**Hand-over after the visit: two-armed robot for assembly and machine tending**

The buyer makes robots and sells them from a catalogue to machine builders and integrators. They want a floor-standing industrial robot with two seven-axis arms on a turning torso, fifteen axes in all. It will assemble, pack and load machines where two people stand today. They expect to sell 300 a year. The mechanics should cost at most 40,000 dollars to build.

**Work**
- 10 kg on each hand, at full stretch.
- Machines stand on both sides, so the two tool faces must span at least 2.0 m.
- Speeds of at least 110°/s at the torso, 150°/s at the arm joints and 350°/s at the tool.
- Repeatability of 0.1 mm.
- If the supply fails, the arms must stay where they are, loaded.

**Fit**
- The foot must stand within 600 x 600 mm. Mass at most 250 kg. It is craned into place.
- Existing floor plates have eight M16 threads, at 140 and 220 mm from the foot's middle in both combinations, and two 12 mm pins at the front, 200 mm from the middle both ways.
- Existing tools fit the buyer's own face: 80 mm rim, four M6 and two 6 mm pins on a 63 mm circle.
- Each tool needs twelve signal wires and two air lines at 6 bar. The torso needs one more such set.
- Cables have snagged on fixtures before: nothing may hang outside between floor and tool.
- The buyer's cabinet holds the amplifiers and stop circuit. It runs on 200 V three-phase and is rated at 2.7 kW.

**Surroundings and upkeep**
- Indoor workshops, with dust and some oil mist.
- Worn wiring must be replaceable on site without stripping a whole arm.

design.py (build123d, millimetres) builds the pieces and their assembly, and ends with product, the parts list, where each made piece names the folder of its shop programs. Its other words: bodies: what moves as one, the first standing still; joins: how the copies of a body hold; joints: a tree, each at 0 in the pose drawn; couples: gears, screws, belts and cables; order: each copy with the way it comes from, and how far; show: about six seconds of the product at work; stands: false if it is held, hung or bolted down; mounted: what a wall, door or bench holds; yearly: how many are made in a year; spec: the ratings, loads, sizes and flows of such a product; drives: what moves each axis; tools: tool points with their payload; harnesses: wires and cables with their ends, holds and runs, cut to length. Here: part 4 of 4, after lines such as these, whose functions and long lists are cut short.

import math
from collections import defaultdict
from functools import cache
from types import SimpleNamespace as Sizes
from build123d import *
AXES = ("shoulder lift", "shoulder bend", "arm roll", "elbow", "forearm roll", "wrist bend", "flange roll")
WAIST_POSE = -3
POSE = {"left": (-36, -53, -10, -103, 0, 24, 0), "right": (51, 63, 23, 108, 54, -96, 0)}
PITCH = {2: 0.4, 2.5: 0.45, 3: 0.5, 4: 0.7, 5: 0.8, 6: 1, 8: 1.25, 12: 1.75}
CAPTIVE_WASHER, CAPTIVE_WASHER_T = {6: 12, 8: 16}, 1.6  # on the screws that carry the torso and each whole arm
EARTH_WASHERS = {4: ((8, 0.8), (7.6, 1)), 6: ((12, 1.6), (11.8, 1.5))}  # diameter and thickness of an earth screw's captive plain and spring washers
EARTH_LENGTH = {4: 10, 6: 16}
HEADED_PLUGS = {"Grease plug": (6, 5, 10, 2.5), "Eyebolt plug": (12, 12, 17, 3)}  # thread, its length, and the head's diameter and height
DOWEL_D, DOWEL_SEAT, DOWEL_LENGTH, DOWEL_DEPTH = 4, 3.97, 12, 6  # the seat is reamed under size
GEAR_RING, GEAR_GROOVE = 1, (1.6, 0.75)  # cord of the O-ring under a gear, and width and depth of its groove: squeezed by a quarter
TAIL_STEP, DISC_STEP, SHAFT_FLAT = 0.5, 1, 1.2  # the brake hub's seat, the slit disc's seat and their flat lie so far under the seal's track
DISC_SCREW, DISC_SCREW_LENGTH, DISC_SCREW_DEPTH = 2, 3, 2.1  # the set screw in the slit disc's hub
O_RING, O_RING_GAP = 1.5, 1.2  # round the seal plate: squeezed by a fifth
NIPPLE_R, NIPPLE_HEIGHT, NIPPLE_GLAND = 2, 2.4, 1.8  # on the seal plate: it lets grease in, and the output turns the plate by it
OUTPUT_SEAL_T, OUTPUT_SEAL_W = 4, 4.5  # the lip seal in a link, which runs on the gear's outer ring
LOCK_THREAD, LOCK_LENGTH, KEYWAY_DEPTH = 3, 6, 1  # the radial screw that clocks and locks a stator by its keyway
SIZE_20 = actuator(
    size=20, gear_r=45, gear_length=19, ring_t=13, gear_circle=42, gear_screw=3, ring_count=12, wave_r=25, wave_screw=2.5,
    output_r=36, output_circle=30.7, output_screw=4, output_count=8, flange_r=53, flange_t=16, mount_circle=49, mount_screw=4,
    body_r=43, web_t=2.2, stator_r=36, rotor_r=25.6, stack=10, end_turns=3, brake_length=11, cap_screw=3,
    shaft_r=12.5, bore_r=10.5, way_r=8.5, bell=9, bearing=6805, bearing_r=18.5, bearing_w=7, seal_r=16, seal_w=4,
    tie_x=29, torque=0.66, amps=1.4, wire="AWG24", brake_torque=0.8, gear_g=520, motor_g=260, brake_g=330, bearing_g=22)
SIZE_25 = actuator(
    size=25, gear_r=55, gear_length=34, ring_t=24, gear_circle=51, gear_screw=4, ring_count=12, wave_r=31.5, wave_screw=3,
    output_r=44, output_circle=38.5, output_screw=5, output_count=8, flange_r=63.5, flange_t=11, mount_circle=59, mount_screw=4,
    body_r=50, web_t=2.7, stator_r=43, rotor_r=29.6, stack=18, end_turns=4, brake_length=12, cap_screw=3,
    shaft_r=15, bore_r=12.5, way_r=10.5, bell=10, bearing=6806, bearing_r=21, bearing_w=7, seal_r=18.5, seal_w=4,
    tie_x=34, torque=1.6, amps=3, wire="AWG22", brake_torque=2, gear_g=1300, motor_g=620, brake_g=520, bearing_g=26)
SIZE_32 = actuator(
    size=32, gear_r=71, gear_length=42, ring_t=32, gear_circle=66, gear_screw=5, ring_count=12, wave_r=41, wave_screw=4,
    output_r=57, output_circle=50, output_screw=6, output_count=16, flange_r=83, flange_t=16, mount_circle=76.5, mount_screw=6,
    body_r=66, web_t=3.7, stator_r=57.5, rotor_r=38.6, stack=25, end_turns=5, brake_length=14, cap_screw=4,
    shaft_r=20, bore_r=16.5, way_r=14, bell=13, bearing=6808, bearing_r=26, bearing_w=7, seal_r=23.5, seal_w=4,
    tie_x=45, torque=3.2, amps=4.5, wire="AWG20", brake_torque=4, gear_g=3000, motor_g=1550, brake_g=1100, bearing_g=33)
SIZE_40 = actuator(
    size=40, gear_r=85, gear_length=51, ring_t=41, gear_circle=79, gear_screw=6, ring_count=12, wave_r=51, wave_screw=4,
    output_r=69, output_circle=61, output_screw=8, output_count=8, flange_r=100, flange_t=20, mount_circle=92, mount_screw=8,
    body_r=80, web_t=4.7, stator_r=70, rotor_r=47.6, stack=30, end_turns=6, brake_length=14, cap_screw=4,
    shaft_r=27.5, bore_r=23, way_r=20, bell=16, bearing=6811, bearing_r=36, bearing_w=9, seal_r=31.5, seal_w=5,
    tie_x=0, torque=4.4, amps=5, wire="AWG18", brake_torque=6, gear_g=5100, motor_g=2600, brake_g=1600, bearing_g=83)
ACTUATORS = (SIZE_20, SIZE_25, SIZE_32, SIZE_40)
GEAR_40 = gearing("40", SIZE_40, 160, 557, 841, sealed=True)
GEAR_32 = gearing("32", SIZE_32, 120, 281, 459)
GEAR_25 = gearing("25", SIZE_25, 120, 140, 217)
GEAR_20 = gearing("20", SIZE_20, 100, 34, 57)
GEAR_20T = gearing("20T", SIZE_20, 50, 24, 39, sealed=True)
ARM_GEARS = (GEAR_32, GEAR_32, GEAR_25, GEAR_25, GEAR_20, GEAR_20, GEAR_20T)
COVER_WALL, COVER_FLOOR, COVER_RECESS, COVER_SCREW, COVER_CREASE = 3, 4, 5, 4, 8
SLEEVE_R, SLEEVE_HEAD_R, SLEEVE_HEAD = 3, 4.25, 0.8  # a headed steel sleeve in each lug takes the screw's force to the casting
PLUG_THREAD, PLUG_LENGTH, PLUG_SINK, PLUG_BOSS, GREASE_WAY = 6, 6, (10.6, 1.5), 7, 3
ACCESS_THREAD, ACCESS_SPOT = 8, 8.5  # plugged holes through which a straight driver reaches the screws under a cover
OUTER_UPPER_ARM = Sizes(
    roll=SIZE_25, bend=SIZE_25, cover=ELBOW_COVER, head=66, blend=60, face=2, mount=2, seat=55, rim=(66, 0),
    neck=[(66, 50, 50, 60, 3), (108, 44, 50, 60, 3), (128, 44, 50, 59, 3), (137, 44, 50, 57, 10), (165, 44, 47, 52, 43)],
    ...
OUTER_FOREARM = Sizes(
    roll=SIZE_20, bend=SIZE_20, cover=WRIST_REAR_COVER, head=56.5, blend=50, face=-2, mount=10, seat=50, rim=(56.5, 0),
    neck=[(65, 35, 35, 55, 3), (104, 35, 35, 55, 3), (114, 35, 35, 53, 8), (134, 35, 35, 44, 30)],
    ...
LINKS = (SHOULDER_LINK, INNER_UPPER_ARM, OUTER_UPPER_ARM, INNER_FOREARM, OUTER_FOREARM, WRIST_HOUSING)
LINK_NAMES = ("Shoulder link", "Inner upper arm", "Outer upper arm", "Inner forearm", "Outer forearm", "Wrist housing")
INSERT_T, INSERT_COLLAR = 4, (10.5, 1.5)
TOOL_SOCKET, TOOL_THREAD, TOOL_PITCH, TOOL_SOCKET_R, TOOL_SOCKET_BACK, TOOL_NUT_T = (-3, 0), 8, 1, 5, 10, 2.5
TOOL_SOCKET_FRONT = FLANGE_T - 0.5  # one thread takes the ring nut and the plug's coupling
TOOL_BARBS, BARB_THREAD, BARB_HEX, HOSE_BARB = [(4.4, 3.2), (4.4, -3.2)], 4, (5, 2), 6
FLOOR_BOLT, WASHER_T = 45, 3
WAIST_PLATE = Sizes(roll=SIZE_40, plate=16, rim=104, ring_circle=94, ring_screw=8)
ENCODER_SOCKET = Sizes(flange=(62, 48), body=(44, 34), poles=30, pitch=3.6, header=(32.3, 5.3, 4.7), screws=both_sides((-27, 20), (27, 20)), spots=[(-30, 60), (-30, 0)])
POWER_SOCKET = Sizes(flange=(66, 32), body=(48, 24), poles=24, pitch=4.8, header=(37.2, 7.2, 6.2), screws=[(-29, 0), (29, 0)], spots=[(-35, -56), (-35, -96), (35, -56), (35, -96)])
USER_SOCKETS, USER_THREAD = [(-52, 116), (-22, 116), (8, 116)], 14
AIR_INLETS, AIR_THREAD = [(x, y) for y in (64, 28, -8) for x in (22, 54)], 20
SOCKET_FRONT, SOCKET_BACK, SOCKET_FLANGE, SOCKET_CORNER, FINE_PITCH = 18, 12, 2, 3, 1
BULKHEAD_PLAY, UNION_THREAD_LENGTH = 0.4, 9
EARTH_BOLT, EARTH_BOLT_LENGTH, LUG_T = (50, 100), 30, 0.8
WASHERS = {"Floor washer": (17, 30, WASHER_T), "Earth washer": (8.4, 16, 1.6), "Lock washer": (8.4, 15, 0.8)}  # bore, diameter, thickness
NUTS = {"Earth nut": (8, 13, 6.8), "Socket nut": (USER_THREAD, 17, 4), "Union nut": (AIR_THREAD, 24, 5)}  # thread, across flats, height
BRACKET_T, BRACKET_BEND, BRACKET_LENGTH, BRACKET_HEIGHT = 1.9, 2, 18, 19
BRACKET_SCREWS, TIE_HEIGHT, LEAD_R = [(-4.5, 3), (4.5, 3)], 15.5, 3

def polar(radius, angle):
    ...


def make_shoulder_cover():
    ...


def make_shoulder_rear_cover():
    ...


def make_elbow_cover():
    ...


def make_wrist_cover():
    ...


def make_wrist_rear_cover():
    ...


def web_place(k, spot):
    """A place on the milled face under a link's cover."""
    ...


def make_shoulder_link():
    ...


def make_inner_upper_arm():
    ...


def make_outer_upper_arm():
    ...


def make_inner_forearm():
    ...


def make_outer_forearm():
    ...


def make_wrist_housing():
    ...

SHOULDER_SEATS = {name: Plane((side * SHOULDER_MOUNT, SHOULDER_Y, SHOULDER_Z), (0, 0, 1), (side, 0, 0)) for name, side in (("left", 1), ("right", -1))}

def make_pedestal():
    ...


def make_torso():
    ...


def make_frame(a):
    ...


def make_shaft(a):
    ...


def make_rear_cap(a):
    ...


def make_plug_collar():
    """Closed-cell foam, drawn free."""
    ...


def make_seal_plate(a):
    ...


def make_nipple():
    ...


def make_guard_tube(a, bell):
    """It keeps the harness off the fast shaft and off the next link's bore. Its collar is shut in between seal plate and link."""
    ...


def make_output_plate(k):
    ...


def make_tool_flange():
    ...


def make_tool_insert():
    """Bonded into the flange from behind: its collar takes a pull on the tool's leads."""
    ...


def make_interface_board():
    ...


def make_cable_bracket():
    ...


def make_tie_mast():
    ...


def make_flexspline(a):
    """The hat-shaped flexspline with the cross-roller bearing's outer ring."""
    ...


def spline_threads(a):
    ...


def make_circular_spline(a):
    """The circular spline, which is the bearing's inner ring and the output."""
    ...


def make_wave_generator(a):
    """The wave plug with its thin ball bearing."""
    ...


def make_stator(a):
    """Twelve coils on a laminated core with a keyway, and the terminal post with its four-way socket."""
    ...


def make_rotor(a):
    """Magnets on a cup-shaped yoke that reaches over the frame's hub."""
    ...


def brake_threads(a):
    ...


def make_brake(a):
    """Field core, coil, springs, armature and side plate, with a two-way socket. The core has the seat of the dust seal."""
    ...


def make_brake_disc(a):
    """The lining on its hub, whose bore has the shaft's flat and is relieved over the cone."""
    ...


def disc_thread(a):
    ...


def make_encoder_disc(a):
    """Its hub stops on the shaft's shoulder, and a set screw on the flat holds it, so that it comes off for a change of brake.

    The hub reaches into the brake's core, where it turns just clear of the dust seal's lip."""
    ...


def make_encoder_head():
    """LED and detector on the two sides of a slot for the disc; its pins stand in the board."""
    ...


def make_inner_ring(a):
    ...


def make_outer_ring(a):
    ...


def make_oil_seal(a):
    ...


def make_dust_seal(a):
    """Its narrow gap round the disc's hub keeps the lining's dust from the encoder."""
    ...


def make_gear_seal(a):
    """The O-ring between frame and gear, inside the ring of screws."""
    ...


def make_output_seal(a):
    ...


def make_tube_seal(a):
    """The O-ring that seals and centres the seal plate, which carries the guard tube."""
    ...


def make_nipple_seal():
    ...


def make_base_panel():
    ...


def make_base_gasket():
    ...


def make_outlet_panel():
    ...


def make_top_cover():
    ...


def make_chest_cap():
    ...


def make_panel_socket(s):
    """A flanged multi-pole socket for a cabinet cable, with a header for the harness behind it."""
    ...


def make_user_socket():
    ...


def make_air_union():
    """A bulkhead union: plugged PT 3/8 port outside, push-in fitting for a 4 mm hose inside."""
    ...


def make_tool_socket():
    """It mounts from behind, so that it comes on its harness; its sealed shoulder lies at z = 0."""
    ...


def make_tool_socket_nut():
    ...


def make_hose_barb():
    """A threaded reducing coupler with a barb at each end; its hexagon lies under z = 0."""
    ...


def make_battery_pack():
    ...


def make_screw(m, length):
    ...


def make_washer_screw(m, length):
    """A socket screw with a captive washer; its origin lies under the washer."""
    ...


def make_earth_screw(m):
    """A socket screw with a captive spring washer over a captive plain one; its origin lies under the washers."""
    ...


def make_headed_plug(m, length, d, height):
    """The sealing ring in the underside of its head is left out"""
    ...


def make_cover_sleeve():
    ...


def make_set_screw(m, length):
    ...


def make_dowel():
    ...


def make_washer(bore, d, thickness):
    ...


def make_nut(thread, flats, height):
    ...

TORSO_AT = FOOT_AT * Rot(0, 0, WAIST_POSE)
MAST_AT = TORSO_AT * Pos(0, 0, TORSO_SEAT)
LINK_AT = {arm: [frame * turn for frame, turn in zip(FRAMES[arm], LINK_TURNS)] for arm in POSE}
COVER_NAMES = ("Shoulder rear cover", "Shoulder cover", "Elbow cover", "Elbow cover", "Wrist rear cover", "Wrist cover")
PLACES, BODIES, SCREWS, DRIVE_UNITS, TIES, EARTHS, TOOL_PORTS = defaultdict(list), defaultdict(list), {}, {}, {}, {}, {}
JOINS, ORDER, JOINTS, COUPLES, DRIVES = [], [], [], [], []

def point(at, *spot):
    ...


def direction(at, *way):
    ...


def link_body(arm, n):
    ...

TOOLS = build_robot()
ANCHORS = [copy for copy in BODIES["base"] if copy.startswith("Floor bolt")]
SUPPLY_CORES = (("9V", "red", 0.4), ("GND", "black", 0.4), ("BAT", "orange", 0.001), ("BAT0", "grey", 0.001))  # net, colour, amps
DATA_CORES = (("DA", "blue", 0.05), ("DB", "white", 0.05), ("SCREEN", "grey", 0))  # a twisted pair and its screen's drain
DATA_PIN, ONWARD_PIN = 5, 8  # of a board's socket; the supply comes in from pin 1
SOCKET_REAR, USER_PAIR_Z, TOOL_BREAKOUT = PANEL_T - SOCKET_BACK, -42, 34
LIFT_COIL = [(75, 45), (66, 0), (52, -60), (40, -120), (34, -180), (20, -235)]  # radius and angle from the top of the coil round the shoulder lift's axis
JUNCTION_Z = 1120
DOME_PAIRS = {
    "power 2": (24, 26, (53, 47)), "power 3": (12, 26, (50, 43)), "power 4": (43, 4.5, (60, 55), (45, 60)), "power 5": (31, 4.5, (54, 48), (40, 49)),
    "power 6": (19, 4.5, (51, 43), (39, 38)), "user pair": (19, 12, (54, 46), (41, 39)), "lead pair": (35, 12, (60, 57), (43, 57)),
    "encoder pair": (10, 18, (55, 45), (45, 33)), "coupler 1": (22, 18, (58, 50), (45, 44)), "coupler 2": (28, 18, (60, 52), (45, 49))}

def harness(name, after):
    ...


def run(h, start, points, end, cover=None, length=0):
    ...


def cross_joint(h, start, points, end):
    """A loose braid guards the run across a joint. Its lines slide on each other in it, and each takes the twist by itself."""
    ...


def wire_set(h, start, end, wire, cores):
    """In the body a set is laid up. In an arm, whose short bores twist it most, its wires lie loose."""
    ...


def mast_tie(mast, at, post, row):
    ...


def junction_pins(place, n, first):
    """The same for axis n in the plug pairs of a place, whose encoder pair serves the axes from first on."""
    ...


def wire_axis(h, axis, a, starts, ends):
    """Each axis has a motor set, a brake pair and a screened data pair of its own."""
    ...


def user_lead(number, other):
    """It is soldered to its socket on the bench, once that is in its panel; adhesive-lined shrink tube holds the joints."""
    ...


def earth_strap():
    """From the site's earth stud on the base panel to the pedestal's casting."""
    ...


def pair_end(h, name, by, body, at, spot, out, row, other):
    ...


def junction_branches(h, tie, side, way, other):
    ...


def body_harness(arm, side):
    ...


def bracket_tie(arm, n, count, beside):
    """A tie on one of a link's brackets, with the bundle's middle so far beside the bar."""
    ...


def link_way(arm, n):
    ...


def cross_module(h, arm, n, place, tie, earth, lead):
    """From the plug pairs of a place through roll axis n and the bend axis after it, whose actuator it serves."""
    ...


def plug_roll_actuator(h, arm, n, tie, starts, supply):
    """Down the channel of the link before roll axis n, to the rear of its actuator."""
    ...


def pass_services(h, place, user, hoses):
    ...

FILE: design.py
def part_arm(h, arm, n, start, tie, place, name):
    """Ends a harness under the dome before roll axis n. Gives that actuator's lead and the next harness, which are tied to the two sides of one bar."""
    k, body = LINKS[n - 1], link_body(arm, n - 1)
    lead = harness(f"{arm.capitalize()} {AXES[n]} lead", DRIVE_UNITS[f"{arm} {AXES[n]}"].collar)
    onward = harness(f"{arm.capitalize()} {name} harness", f"@{link_body(arm, n + 1)}")
    lead.holds["onward tie"], onward.holds["onward tie"] = bracket_tie(arm, n - 1, 1, -BRACKET_T - LEAD_R), bracket_tie(arm, n - 1, 1, LINKS[n].bundle / 2)
    housings = {f"power {m}": "Micro-Fit 2x3" for m in range(n, len(AXES))} | {"user pair": "DF11 2x6", "lead pair": "DF11 2x6", "coupler 1": "fitting", "coupler 2": "fitting"}
    housings["encoder pair"] = f"DF11 2x{(len(SUPPLY_CORES) + len(AXES[n + 1:]) * len(DATA_CORES)) // 2}"
    for pair, by in housings.items():
        other, (y, z, *lengths) = lead if pair in (f"power {n}", "lead pair") else onward, DOME_PAIRS[pair]
        for one, mate, hold, way, length in zip((h, other), (other, h), (tie, "onward tie"), (-1, 1), lengths[place == "elbow"]):
            pair_end(one, f"{place} {pair}", by, body, LINK_AT[arm][n - 1] * Pos(*k.junction, k.web), (0, y, z), (way, 0, 0), (0, 1, 0), mate.name)
            run(one, hold, [], f"{place} {pair}", length=length)
    for m in range(n, len(AXES)):
        wire_axis(h, AXES[m], ARM_GEARS[m].a, junction_pins(start, m, n - 1), junction_pins(place, m, n + 1))
    pass_services(h, start, f"{place} user pair", [f"{place} coupler {m}" for m in (1, 2)])
    # The encoders' supply goes out to the roll actuator's board and comes back, on the same pins as at the board
    wire_set(h, (f"{AXES[n - 1]} encoder", ONWARD_PIN), (f"{place} lead pair", 1), "AWG28", SUPPLY_CORES)
    plug_roll_actuator(lead, arm, n, "onward tie", junction_pins(place, n, n + 1), (f"{place} lead pair", 1))
    wire_set(lead, (f"{AXES[n]} encoder", ONWARD_PIN), (f"{place} lead pair", ONWARD_PIN), "AWG28", SUPPLY_CORES)
    wire_set(h, (f"{place} lead pair", ONWARD_PIN), (f"{place} encoder pair", 1), "AWG28", SUPPLY_CORES)
    onward.ends["onward earth"] = EARTHS[body, 1]
    run(onward, "onward tie", [point(LINK_AT[arm][n - 1] * web_place(k, k.onward), 15, 12, 10)], "onward earth")
    return lead, onward


def arm_harnesses(arm, side):
    h, outward = harness(f"{arm.capitalize()} shoulder harness", f"@{link_body(arm, 1)}"), 1 - 2 * side
    h.holds["arm tie"], h.ends["arm earth"] = mast_tie("torso", MAST_AT, outward, 1), EARTHS[f"{arm} torso"]
    junction_branches(h, "arm tie", side, 1, f"{arm.capitalize()} body harness")
    run(h, "arm tie", [point(TORSO_AT, outward * 58, 16, JUNCTION_Z), point(MAST_AT, outward * 30, 35, 50)], "arm earth")
    seat, rear = TORSO_AT * SHOULDER_SEATS[arm].location, SIZE_32.rear
    coil = [point(seat, *polar(radius, -outward * angle), rear - 19) for radius, angle in LIFT_COIL]
    found, start = [h], "torso"
    tie = cross_module(h, arm, 0, start, "arm tie", "arm earth", [*coil, point(seat, 0, 0, rear + 20)])
    for n, place, name in ((2, "shoulder", "upper arm"), (4, "elbow", "forearm")):
        lead, h = part_arm(h, arm, n, start, tie, place, name)
        start, tie = place, cross_module(h, arm, n, place, "onward tie", "onward earth", link_way(arm, n - 1))
        found += [lead, h]
    last, port = len(AXES) - 1, TOOL_PORTS[arm]
    plug_roll_actuator(h, arm, last, tie, junction_pins(start, last, last - 1), (f"{AXES[last - 1]} encoder", ONWARD_PIN))
    # The tool's lines make a turn under the wrist's dome, which spreads their twist, and end on the flange's socket and barbs
    back = direction(port.at, 0, 0, -1)
    h.ends["tool"] = {"on": port.insert, "drawn": port.socket, "by": "M8 12", "at": point(port.at, *TOOL_SOCKET, -TOOL_SOCKET_BACK), "out": back}
    h.holds["tool breakout"] = {"at": point(port.at, 0, 0, -TOOL_BREAKOUT), "along": back, "body": f"{arm} flange"}
    cross_joint(h, tie, link_way(arm, last - 1), "tool breakout")
    run(h, "tool breakout", [], "tool")
    for n, (barb, spot) in enumerate(zip(port.barbs, TOOL_BARBS), 1):
        h.ends[f"tool air {n}"] = {"on": barb, "by": "fitting", "at": point(port.at, *spot, -BARB_HEX[1] - HOSE_BARB), "out": back}
        run(h, "tool breakout", [], f"tool air {n}")
    pass_services(h, start, "tool", ["tool air 1", "tool air 2"])
    return found


def harnesses():
    left, right = (body_harness(arm, side) for side, arm in enumerate(POSE))
    leads = [user_lead(n, f"{h.name}.user plug {n}") for n, h in enumerate((left, right, right, right), 1)]
    return [left, right, *[h for side, arm in enumerate(POSE) for h in arm_harnesses(arm, side)], *leads, earth_strap()]


# ---- What is made and what is bought
WHITE, BLUE, DARK_BLUE = "#e6e6e0 paint", "#2c32c4 paint", "#1c2070 paint"
STEEL_GRAMS = 0.00785  # a cubic millimetre


def made(name, material, finish):
    return {name: {"folder": name.lower().replace(" ", "_"), "material": material, "finish": finish}}


def bought(name, what, material, finish, grams, threads=()):
    return {name: {"bought": what, "material": material, "finish": finish, "grams": round(grams) if grams > 1 else grams, **({"threads": threads} if threads else {})}}


def female_threads(h):
    at = h.face.location
    return [{"male": False, "d": h.d, "pitch": PITCH[h.d], "from": point(at, *spot, 0), "to": point(at, *spot, -h.depth)} for spot in h.spots]


def male_thread(d, length, pitch=FINE_PITCH):
    return [{"male": True, "d": d, "pitch": pitch, "from": [0, 0, 0], "to": [0, 0, -length]}]

def piece_list():
    pieces = made("Pedestal", "cast iron", WHITE)
    for name in ("Torso", *LINK_NAMES):
        pieces |= made(name, "aluminium A356", WHITE)
    for name in COVER_NAMES:
        pieces |= made(name, "ABS", BLUE)
    pieces |= made("Base panel", "steel DC01", WHITE) | made("Outlet panel", "aluminium 5052-H32", WHITE) | made("Top cover", "aluminium 5052-H32", WHITE)
    pieces |= made("Chest cap", "acetal (POM)", "#e6e6e0 plastic") | made("Tool flange", "steel C45", "chrome")
    pieces |= made("Cable bracket", "structural steel S355", "zinc steel") | made("Interface board", "FR4", "green plastic") | made("Base gasket", "rubber NBR", "black rubber")
    pieces |= made("Tie mast", "mild steel S235", "zinc steel") | made("Tool insert", "aluminium 6061-T6", "aluminium")
    pieces |= made("Nipple", "brass C360", "brass") | made("Plug collar", "foam", "black rubber")
    for a in (SIZE_20, SIZE_25, SIZE_40):
        pieces |= made(f"Output plate {a.size}", "aluminium 7075-T6", "aluminium")
    for a in (SIZE_20, SIZE_25, SIZE_32):
        seal = f"thin-section radial shaft seal {2 * a.gear_r} x {2 * (a.gear_r + OUTPUT_SEAL_T)} x {OUTPUT_SEAL_W}"
        pieces |= bought(f"Output seal {a.size}", seal, "rubber NBR", "black rubber", 0.2 * a.gear_r)
    for a in ACTUATORS:
        n = a.size
        motor = f"frameless servo motor {2 * a.stator_r:g} x {a.stack}, 200 V {a.amps} A, {a.torque} N m at 3500 rpm"
        brake = f"spring-applied hollow brake 24 V 14 W, {a.brake_torque} N m"
        disc = f"absolute encoder slit disc on hub, bore {2 * (a.shaft_r - DISC_STEP):g}"
        bearing = f"deep-groove ball bearing {a.bearing}-ZZ C3, {2 * a.shaft_r:g} x {2 * a.bearing_r:g} x {a.bearing_w}"
        pieces |= made(f"Shaft {n}", "alloy steel 42CrMo4", "steel") | made(f"Rear cap {n}", "aluminium 6061-T6", "aluminium")
        pieces |= made(f"Seal plate {n}", "aluminium 6061-T6", "aluminium")
        pieces |= bought(f"Stator {n}", motor, "steel", "copper", 0.72 * a.motor_g) | bought(f"Rotor {n}", motor, "steel", "steel", 0.28 * a.motor_g)
        pieces |= bought(f"Brake {n}", brake, "steel", "blackened steel", 0.93 * a.brake_g, female_threads(brake_threads(a)))
        pieces |= bought(f"Brake disc {n}", brake, "steel", "#8a6a3c plastic", 0.07 * a.brake_g)
        pieces |= bought(f"Outer ring {a.bearing}", bearing, "bearing steel", "steel", 0.65 * a.bearing_g)
        pieces |= bought(f"Inner ring {a.bearing}", bearing, "bearing steel", "steel", 0.35 * a.bearing_g)
        pieces |= bought(f"Oil seal {n}", f"radial shaft seal {2 * a.shaft_r:g} x {2 * a.seal_r:g} x {a.seal_w}", "rubber FKM", "black rubber", 0.2 * a.bearing_g)
        pieces |= bought(f"Tube seal {n}", f"O-ring {2 * a.wave_r + 1:g} x {O_RING}", "rubber NBR", "black rubber", 1)
        pieces |= bought(f"Gear seal {n}", f"O-ring {2 * a.groove_circle - GEAR_RING:g} x {GEAR_RING}", "rubber NBR", "black rubber", 0.3)
        dust = f"springless dust seal, {2 * a.dust_lip_r:g} x {2 * a.dust_seal_r:g} x {a.seal_w}"
        pieces |= bought(f"Dust seal {n}", dust, "rubber FKM", "black rubber", 0.2 * a.bearing_g)
        pieces |= bought(f"Encoder disc {n}", disc, "stainless steel", "steel", a.shaft_r, female_threads(disc_thread(a)))
    for gear in (GEAR_20T, GEAR_20, GEAR_25, GEAR_32, GEAR_40):
        a, shows = gear.a, gear is GEAR_20T
        reducer = f"strain wave reducer, hollow hat type with {'sealed' if gear.sealed else 'open'} cross-roller bearing, size {a.size}, ratio {gear.ratio}"
        pieces |= made(f"Frame {gear.name}", "aluminium 6061-T6", WHITE if shows else "aluminium") | made(f"Guard tube {gear.name}", "acetal (POM)", "white plastic")
        pieces |= bought(f"Flexspline {gear.name}", reducer, "steel", WHITE if shows else "steel", 0.43 * a.gear_g)
        pieces |= bought(f"Circular spline {gear.name}", reducer, "steel", "blackened steel", 0.47 * a.gear_g, female_threads(spline_threads(a)))
        pieces |= bought(f"Wave generator {gear.name}", reducer, "steel", "steel", 0.1 * a.gear_g)
    pieces |= bought("Encoder head", "optical absolute encoder read head with multi-turn counter, 5 V 40 mA", "PBT", "black plastic", 4)
    pieces |= bought("Power socket", "flanged feed-through socket, 24 poles, 250 V 10 A", "zinc", "grey paint", 70)
    pieces |= bought("Encoder socket", "flanged screened feed-through socket, 30 poles, 50 V, screen contacts bonded to its shell", "zinc", "grey paint", 90)
    pieces |= bought("User socket", "round panel socket, 12 poles, 125 V 2 A", "brass", "chrome", 14, male_thread(USER_THREAD, SOCKET_BACK))
    pieces |= bought("Air union", "bulkhead air union PT 3/8 to 4 mm push-in, with plug", "brass", "chrome", 48, male_thread(AIR_THREAD, UNION_THREAD_LENGTH))
    for name, grams in (("Socket nut", 3), ("Union nut", 8)):
        d, _, height = NUTS[name]
        thread = [{"male": False, "d": d, "pitch": FINE_PITCH, "from": [0, 0, 0], "to": [0, 0, height]}]
        pieces |= bought(name, f"bulkhead lock nut M{d} x {FINE_PITCH}", "brass", "chrome", grams, thread)
    socket_thread = [{"male": True, "d": TOOL_THREAD, "pitch": TOOL_PITCH, "from": [0, 0, 0], "to": [0, 0, TOOL_SOCKET_FRONT]}]
    nut_thread = [{"male": False, "d": TOOL_THREAD, "pitch": TOOL_PITCH, "from": [0, 0, 0], "to": [0, 0, TOOL_NUT_T]}]
    barb_thread = [{"male": True, "d": BARB_THREAD, "pitch": PITCH[BARB_THREAD], "from": [0, 0, 0], "to": [0, 0, INSERT_T]}]
    pieces |= bought("Tool socket", "M8 panel connector for rear mounting, 12 poles, 30 V 1 A, IP67", "brass", "chrome", 5, socket_thread)
    pieces |= bought("Tool socket nut", f"slotted ring nut M{TOOL_THREAD} x {TOOL_PITCH}", "brass", "chrome", 0.6, nut_thread)
    pieces |= bought("Hose barb", f"bulkhead hose coupler M{BARB_THREAD}, barbed for 4 x 2.5 and 3 x 2 hose", "brass", "brass", 1, barb_thread)
    pieces |= bought("Cover sleeve", f"headed knurled compression limiter for M{COVER_SCREW}, {2 * SLEEVE_R} x {COVER_FLOOR}", "steel", DARK_BLUE, 0.65)
    pieces |= bought("Lock washer", "serrated lock washer DIN 6798 A 8.4", "spring steel", "zinc steel", 1)
    for name, (m, length, *head) in HEADED_PLUGS.items():
        plug = f"headed socket screw plug M{m}x{length} with captive NBR sealing ring"
        pieces |= bought(name, plug, "steel", WHITE, STEEL_GRAMS * make_headed_plug(m, length, *head).volume, male_thread(m, length, PITCH[m]))
    for m, length in EARTH_LENGTH.items():
        screw, shank = f"socket cap screw M{m}x{length} with captive spring and plain washers", length - sum(t for _, t in EARTH_WASHERS[m])
        pieces |= bought(f"Earth screw M{m}x{length}", screw, "steel", "zinc steel", STEEL_GRAMS * make_earth_screw(m).volume, male_thread(m, shank, PITCH[m]))
    pieces |= bought("Battery pack", "primary lithium battery pack 3.6 V 2.4 Ah in holder, with diode and fuse", "ABS", "black plastic", 28)
    for name, (m, length) in SCREWS.items():
        finish = {"Painted": WHITE, "Cover": DARK_BLUE}.get(name.split()[0], "blackened steel")
        if "washer" in name.lower():
            screw = f"socket cap screw M{m}x{length} with captive washer, ISO 10644, class 10.9"
            pieces |= bought(name, screw, "steel", finish, STEEL_GRAMS * make_washer_screw(m, length).volume, male_thread(m, length - CAPTIVE_WASHER_T, PITCH[m]))
        else:
            pieces[name] = {"bought": f"ISO4762 M{m}x{length}", "finish": finish}
    pieces |= bought("Nipple seal", f"O-ring {2 * NIPPLE_R} x {O_RING}", "rubber NBR", "black rubber", 0.04)
    return pieces | {
        "Floor bolt": {"bought": f"ISO4762 M16x{FLOOR_BOLT}", "finish": WHITE},
        "Floor washer": {"bought": "ISO7089 M16", "finish": WHITE},
        "Earth bolt": {"bought": f"ISO4762 M8x{EARTH_BOLT_LENGTH}"},
        "Earth nut": {"bought": "ISO4032 M8"},
        "Earth washer": {"bought": "ISO7089 M8"},
        "Screw plug": {"bought": f"ISO4026 M{PLUG_THREAD}x{PLUG_LENGTH}"},
        "Access plug": {"bought": f"ISO4026 M{ACCESS_THREAD}x{PLUG_LENGTH}", "finish": WHITE},
        "Disc screw": {"bought": f"ISO4026 M{DISC_SCREW}x{DISC_SCREW_LENGTH}"},
        "Lock screw": {"bought": f"ISO4026 M{LOCK_THREAD}x{LOCK_LENGTH}"},
        "Dowel": {"bought": f"ISO2338 {DOWEL_D}x{DOWEL_LENGTH}"}}


def move_to(waist, left, right, seconds=1.2):
    move = {f"{arm} {axis}": angle - drawn for arm, angles in (("left", left), ("right", right)) for axis, angle, drawn in zip(AXES, angles, POSE[arm])}
    return {"move": {"waist": waist - WAIST_POSE, **move}, "seconds": seconds}


def copies(piece, shape):
    return [at * shape for at in PLACES[piece]]


if __name__ == "__main__":
    assembly = Compound(children=[
        *copies("Pedestal", make_pedestal()),  # Pedestal
        *copies("Torso", make_torso()),  # Torso
        *copies("Shoulder link", make_shoulder_link()),  # Shoulder link
        *copies("Inner upper arm", make_inner_upper_arm()),  # Inner upper arm
        *copies("Outer upper arm", make_outer_upper_arm()),  # Outer upper arm
        *copies("Inner forearm", make_inner_forearm()),  # Inner forearm
        *copies("Outer forearm", make_outer_forearm()),  # Outer forearm
        *copies("Wrist housing", make_wrist_housing()),  # Wrist housing
        *copies("Shoulder rear cover", make_shoulder_rear_cover()),  # Shoulder rear cover
        *copies("Shoulder cover", make_shoulder_cover()),  # Shoulder cover
        *copies("Elbow cover", make_elbow_cover()),  # Elbow cover
        *copies("Wrist rear cover", make_wrist_rear_cover()),  # Wrist rear cover
        *copies("Wrist cover", make_wrist_cover()),  # Wrist cover
        *copies("Base panel", make_base_panel()),  # Base panel
        *copies("Outlet panel", make_outlet_panel()),  # Outlet panel
        *copies("Top cover", make_top_cover()),  # Top cover
        *copies("Chest cap", make_chest_cap()),  # Chest cap
        *copies("Tool flange", make_tool_flange()),  # Tool flange
        *copies("Tool insert", make_tool_insert()),  # Tool insert
        *copies("Cable bracket", make_cable_bracket()),  # Cable bracket
        *copies("Tie mast", make_tie_mast()),  # Tie mast
        *copies("Nipple", make_nipple()),  # Nipple
        *copies("Plug collar", make_plug_collar()),  # Plug collar
        *copies("Interface board", make_interface_board()),  # Interface board
        *copies("Base gasket", make_base_gasket()),  # Base gasket
        *copies("Output plate 20", make_output_plate(OUTER_FOREARM)),  # Output plate 20
        *copies("Output plate 25", make_output_plate(OUTER_UPPER_ARM)),  # Output plate 25
        *copies("Output plate 40", make_output_plate(WAIST_PLATE)),  # Output plate 40
        *copies("Output seal 20", make_output_seal(SIZE_20)),  # Output seal 20
        *copies("Output seal 25", make_output_seal(SIZE_25)),  # Output seal 25
        *copies("Output seal 32", make_output_seal(SIZE_32)),  # Output seal 32
        *copies("Shaft 20", make_shaft(SIZE_20)),  # Shaft 20
        *copies("Rear cap 20", make_rear_cap(SIZE_20)),  # Rear cap 20
        *copies("Guard tube 20", make_guard_tube(SIZE_20, SIZE_20.bell)),  # Guard tube 20
        *copies("Guard tube 20T", make_guard_tube(SIZE_20, 0)),  # Guard tube 20T
        *copies("Seal plate 20", make_seal_plate(SIZE_20)),  # Seal plate 20
        *copies("Stator 20", make_stator(SIZE_20)),  # Stator 20
        *copies("Rotor 20", make_rotor(SIZE_20)),  # Rotor 20
        *copies("Brake 20", make_brake(SIZE_20)),  # Brake 20
        *copies("Brake disc 20", make_brake_disc(SIZE_20)),  # Brake disc 20
        *copies("Outer ring 6805", make_outer_ring(SIZE_20)),  # Outer ring 6805
        *copies("Inner ring 6805", make_inner_ring(SIZE_20)),  # Inner ring 6805
        *copies("Oil seal 20", make_oil_seal(SIZE_20)),  # Oil seal 20
        *copies("Tube seal 20", make_tube_seal(SIZE_20)),  # Tube seal 20
        *copies("Gear seal 20", make_gear_seal(SIZE_20)),  # Gear seal 20
        *copies("Dust seal 20", make_dust_seal(SIZE_20)),  # Dust seal 20
        *copies("Encoder disc 20", make_encoder_disc(SIZE_20)),  # Encoder disc 20
        *copies("Shaft 25", make_shaft(SIZE_25)),  # Shaft 25
        *copies("Rear cap 25", make_rear_cap(SIZE_25)),  # Rear cap 25
        *copies("Guard tube 25", make_guard_tube(SIZE_25, SIZE_25.bell)),  # Guard tube 25
        *copies("Seal plate 25", make_seal_plate(SIZE_25)),  # Seal plate 25
        *copies("Stator 25", make_stator(SIZE_25)),  # Stator 25
        *copies("Rotor 25", make_rotor(SIZE_25)),  # Rotor 25
        *copies("Brake 25", make_brake(SIZE_25)),  # Brake 25
        *copies("Brake disc 25", make_brake_disc(SIZE_25)),  # Brake disc 25
        *copies("Outer ring 6806", make_outer_ring(SIZE_25)),  # Outer ring 6806
        *copies("Inner ring 6806", make_inner_ring(SIZE_25)),  # Inner ring 6806
        *copies("Oil seal 25", make_oil_seal(SIZE_25)),  # Oil seal 25
        *copies("Tube seal 25", make_tube_seal(SIZE_25)),  # Tube seal 25
        *copies("Gear seal 25", make_gear_seal(SIZE_25)),  # Gear seal 25
        *copies("Dust seal 25", make_dust_seal(SIZE_25)),  # Dust seal 25
        *copies("Encoder disc 25", make_encoder_disc(SIZE_25)),  # Encoder disc 25
        *copies("Shaft 32", make_shaft(SIZE_32)),  # Shaft 32
        *copies("Rear cap 32", make_rear_cap(SIZE_32)),  # Rear cap 32
        *copies("Guard tube 32", make_guard_tube(SIZE_32, SIZE_32.bell)),  # Guard tube 32
        *copies("Seal plate 32", make_seal_plate(SIZE_32)),  # Seal plate 32
        *copies("Stator 32", make_stator(SIZE_32)),  # Stator 32
        *copies("Rotor 32", make_rotor(SIZE_32)),  # Rotor 32
        *copies("Brake 32", make_brake(SIZE_32)),  # Brake 32
        *copies("Brake disc 32", make_brake_disc(SIZE_32)),  # Brake disc 32
        *copies("Outer ring 6808", make_outer_ring(SIZE_32)),  # Outer ring 6808
        *copies("Inner ring 6808", make_inner_ring(SIZE_32)),  # Inner ring 6808
        *copies("Oil seal 32", make_oil_seal(SIZE_32)),  # Oil seal 32
        *copies("Tube seal 32", make_tube_seal(SIZE_32)),  # Tube seal 32
        *copies("Gear seal 32", make_gear_seal(SIZE_32)),  # Gear seal 32
        *copies("Dust seal 32", make_dust_seal(SIZE_32)),  # Dust seal 32
        *copies("Encoder disc 32", make_encoder_disc(SIZE_32)),  # Encoder disc 32
        *copies("Shaft 40", make_shaft(SIZE_40)),  # Shaft 40
        *copies("Rear cap 40", make_rear_cap(SIZE_40)),  # Rear cap 40
        *copies("Guard tube 40", make_guard_tube(SIZE_40, SIZE_40.bell)),  # Guard tube 40
        *copies("Seal plate 40", make_seal_plate(SIZE_40)),  # Seal plate 40
        *copies("Stator 40", make_stator(SIZE_40)),  # Stator 40
        *copies("Rotor 40", make_rotor(SIZE_40)),  # Rotor 40
        *copies("Brake 40", make_brake(SIZE_40)),  # Brake 40
        *copies("Brake disc 40", make_brake_disc(SIZE_40)),  # Brake disc 40
        *copies("Outer ring 6811", make_outer_ring(SIZE_40)),  # Outer ring 6811
        *copies("Inner ring 6811", make_inner_ring(SIZE_40)),  # Inner ring 6811
        *copies("Oil seal 40", make_oil_seal(SIZE_40)),  # Oil seal 40
        *copies("Tube seal 40", make_tube_seal(SIZE_40)),  # Tube seal 40
        *copies("Gear seal 40", make_gear_seal(SIZE_40)),  # Gear seal 40
        *copies("Dust seal 40", make_dust_seal(SIZE_40)),  # Dust seal 40
        *copies("Encoder disc 40", make_encoder_disc(SIZE_40)),  # Encoder disc 40
        *copies("Frame 20T", make_frame(SIZE_20)),  # Frame 20T
        *copies("Flexspline 20T", make_flexspline(SIZE_20)),  # Flexspline 20T
        *copies("Circular spline 20T", make_circular_spline(SIZE_20)),  # Circular spline 20T
        *copies("Wave generator 20T", make_wave_generator(SIZE_20)),  # Wave generator 20T
        *copies("Frame 20", make_frame(SIZE_20)),  # Frame 20
        *copies("Flexspline 20", make_flexspline(SIZE_20)),  # Flexspline 20
        *copies("Circular spline 20", make_circular_spline(SIZE_20)),  # Circular spline 20
        *copies("Wave generator 20", make_wave_generator(SIZE_20)),  # Wave generator 20
        *copies("Frame 25", make_frame(SIZE_25)),  # Frame 25
        *copies("Flexspline 25", make_flexspline(SIZE_25)),  # Flexspline 25
        *copies("Circular spline 25", make_circular_spline(SIZE_25)),  # Circular spline 25
        *copies("Wave generator 25", make_wave_generator(SIZE_25)),  # Wave generator 25
        *copies("Frame 32", make_frame(SIZE_32)),  # Frame 32
        *copies("Flexspline 32", make_flexspline(SIZE_32)),  # Flexspline 32
        *copies("Circular spline 32", make_circular_spline(SIZE_32)),  # Circular spline 32
        *copies("Wave generator 32", make_wave_generator(SIZE_32)),  # Wave generator 32
        *copies("Frame 40", make_frame(SIZE_40)),  # Frame 40
        *copies("Flexspline 40", make_flexspline(SIZE_40)),  # Flexspline 40
        *copies("Circular spline 40", make_circular_spline(SIZE_40)),  # Circular spline 40
        *copies("Wave generator 40", make_wave_generator(SIZE_40)),  # Wave generator 40
        *copies("Encoder head", make_encoder_head()),  # Encoder head
        *copies("Power socket", make_panel_socket(POWER_SOCKET)),  # Power socket
        *copies("Encoder socket", make_panel_socket(ENCODER_SOCKET)),  # Encoder socket
        *copies("User socket", make_user_socket()),  # User socket
        *copies("Air union", make_air_union()),  # Air union
        *copies("Socket nut", make_nut(*NUTS["Socket nut"])),  # Socket nut
        *copies("Union nut", make_nut(*NUTS["Union nut"])),  # Union nut
        *copies("Tool socket", make_tool_socket()),  # Tool socket
        *copies("Tool socket nut", make_tool_socket_nut()),  # Tool socket nut
        *copies("Hose barb", make_hose_barb()),  # Hose barb
        *copies("Battery pack", make_battery_pack()),  # Battery pack
        *copies("Floor bolt", make_screw(16, FLOOR_BOLT)),  # Floor bolt
        *copies("Floor washer", make_washer(*WASHERS["Floor washer"])),  # Floor washer
        *copies("Earth washer", make_washer(*WASHERS["Earth washer"])),  # Earth washer
        *copies("Lock washer", make_washer(*WASHERS["Lock washer"])),  # Lock washer
        *copies("Earth bolt", make_screw(8, EARTH_BOLT_LENGTH)),  # Earth bolt
        *copies("Earth nut", make_nut(*NUTS["Earth nut"])),  # Earth nut
        *copies("Grease plug", make_headed_plug(*HEADED_PLUGS["Grease plug"])),  # Grease plug
        *copies("Eyebolt plug", make_headed_plug(*HEADED_PLUGS["Eyebolt plug"])),  # Eyebolt plug
        *copies("Screw plug", make_set_screw(PLUG_THREAD, PLUG_LENGTH)),  # Screw plug
        *copies("Lock screw", make_set_screw(LOCK_THREAD, LOCK_LENGTH)),  # Lock screw
        *copies("Access plug", make_set_screw(ACCESS_THREAD, PLUG_LENGTH)),  # Access plug
        *copies("Disc screw", make_set_screw(DISC_SCREW, DISC_SCREW_LENGTH)),  # Disc screw
        *copies("Nipple seal", make_nipple_seal()),  # Nipple seal
        *copies("Dowel", make_dowel()),  # Dowel
        *copies("Cover sleeve", make_cover_sleeve()),  # Cover sleeve
        *copies("Cover screw M4x12", make_screw(4, 12)),  # Cover screw M4x12
        *copies("Earth screw M4x10", make_earth_screw(4)),  # Earth screw M4x10
        *copies("Earth screw M6x16", make_earth_screw(6)),  # Earth screw M6x16
        *copies("Painted screw M3x20", make_screw(3, 20)),  # Painted screw M3x20
        *copies("Painted screw M4x10", make_screw(4, 10)),  # Painted screw M4x10
        *copies("Painted screw M4x16", make_screw(4, 16)),  # Painted screw M4x16
        *copies("Painted screw M4x20", make_screw(4, 20)),  # Painted screw M4x20
        *copies("Painted screw M5x12", make_screw(5, 12)),  # Painted screw M5x12
        *copies("Painted screw M5x16", make_screw(5, 16)),  # Painted screw M5x16
        *copies("Painted washer screw M6x30", make_washer_screw(6, 30)),  # Painted washer screw M6x30
        *copies("Screw M2.5x5", make_screw(2.5, 5)),  # Screw M2.5x5
        *copies("Screw M2.5x12", make_screw(2.5, 12)),  # Screw M2.5x12
        *copies("Screw M3x5", make_screw(3, 5)),  # Screw M3x5
        *copies("Screw M3x6", make_screw(3, 6)),  # Screw M3x6
        *copies("Screw M3x8", make_screw(3, 8)),  # Screw M3x8
        *copies("Screw M3x20", make_screw(3, 20)),  # Screw M3x20
        *copies("Screw M3x30", make_screw(3, 30)),  # Screw M3x30
        *copies("Screw M4x10", make_screw(4, 10)),  # Screw M4x10
        *copies("Screw M4x12", make_screw(4, 12)),  # Screw M4x12
        *copies("Screw M4x14", make_screw(4, 14)),  # Screw M4x14
        *copies("Screw M4x16", make_screw(4, 16)),  # Screw M4x16
        *copies("Screw M4x20", make_screw(4, 20)),  # Screw M4x20
        *copies("Screw M4x30", make_screw(4, 30)),  # Screw M4x30
        *copies("Screw M4x35", make_screw(4, 35)),  # Screw M4x35
        *copies("Screw M5x14", make_screw(5, 14)),  # Screw M5x14
        *copies("Screw M5x20", make_screw(5, 20)),  # Screw M5x20
        *copies("Screw M5x40", make_screw(5, 40)),  # Screw M5x40
        *copies("Screw M6x16", make_screw(6, 16)),  # Screw M6x16
        *copies("Screw M6x20", make_screw(6, 20)),  # Screw M6x20
        *copies("Screw M6x50", make_screw(6, 50)),  # Screw M6x50
        *copies("Screw M8x20", make_screw(8, 20)),  # Screw M8x20
        *copies("Screw M8x25", make_screw(8, 25)),  # Screw M8x25
        *copies("Washer screw M6x40", make_washer_screw(6, 40)),  # Washer screw M6x40
        *copies("Washer screw M8x30", make_washer_screw(8, 30)),  # Washer screw M8x30
    ])

product = {
    "name": "Dual-arm industrial robot, 15 axes, 2 x 10 kg",
    "yearly": 300,
    "pieces": piece_list(),
    "bodies": BODIES,
    "joins": JOINS,
    "joints": JOINTS,
    "couples": COUPLES,
    "drives": DRIVES,
    "tools": TOOLS,
    "order": ORDER,
    # Amplifiers, brake outputs, contactors and the stop circuit are in the controller's cabinet. Rails:
    #   200 V three-phase, one amplifier an axis, 1.4 to 5 A: power sockets 1 and 2 (left arm, waist), 3 and 4 (right arm) to each stator
    #   24 V, one switched output a brake, 0.6 A: the same sockets to each brake; a stop drops it, and the springs close the brakes
    #   9 V, 0.4 A a chain: encoder sockets 1 (left arm, waist) and 2 (right arm), from board to board; each board makes its own 5 V
    #   Data: a screened RS-485 pair from the same sockets to each board, its screen on the socket's shell and on the board's screw
    #   3.6 V backup, 0.02 mA a head: the two battery packs, along the 9 V chains to each encoder head
    #   Earth: 6 mm2 from the stud to the pedestal, 2.5 mm2 on to the torso, AWG16 from there to a lug on every link; and a core to each stator
    #   User wires, 0.5 A each, and 6 bar air: base panel to both tool flanges and the torso's outlet panel
    "harnesses": [vars(h) for h in harnesses()],
    "show": [
        move_to(35, (-55, -55, 0, -65, 0, -60, 0), (55, 55, 0, 65, 0, 60, 0), 1.5),
        move_to(35, (-100, -60, 10, -60, -10, -60, 45), (100, 60, -10, 60, 10, 60, -45), 1),
        move_to(-45, (-100, -60, 10, -60, -10, -60, 95), (100, 60, -10, 60, 10, 60, -95)),
        move_to(-45, (-55, -55, 0, -65, 0, -60, 95), (55, 55, 0, 65, 0, 60, -95), 1),
        move_to(-20, (-60, -35, -20, -70, 40, -20, -90), (60, 35, 20, 70, -40, 20, 90), 1),
        move_to(WAIST_POSE, POSE["left"], POSE["right"]),
    ],
    "stands": False,
    "mounted": ["Pedestal-1", *ANCHORS],
    "spec": {"grams": 220000, "volts": 200, "watts": 2700, "mates": [["Tool flange-1", "PCD 63"], ["Tool flange-2", "PCD 63"]],
             "loads": [{"on": tool["on"], "at": tool["at"], "newtons": 9.8 * tool["payload_kg"], "way": [0, 0, -1]} for tool in TOOLS]},
}
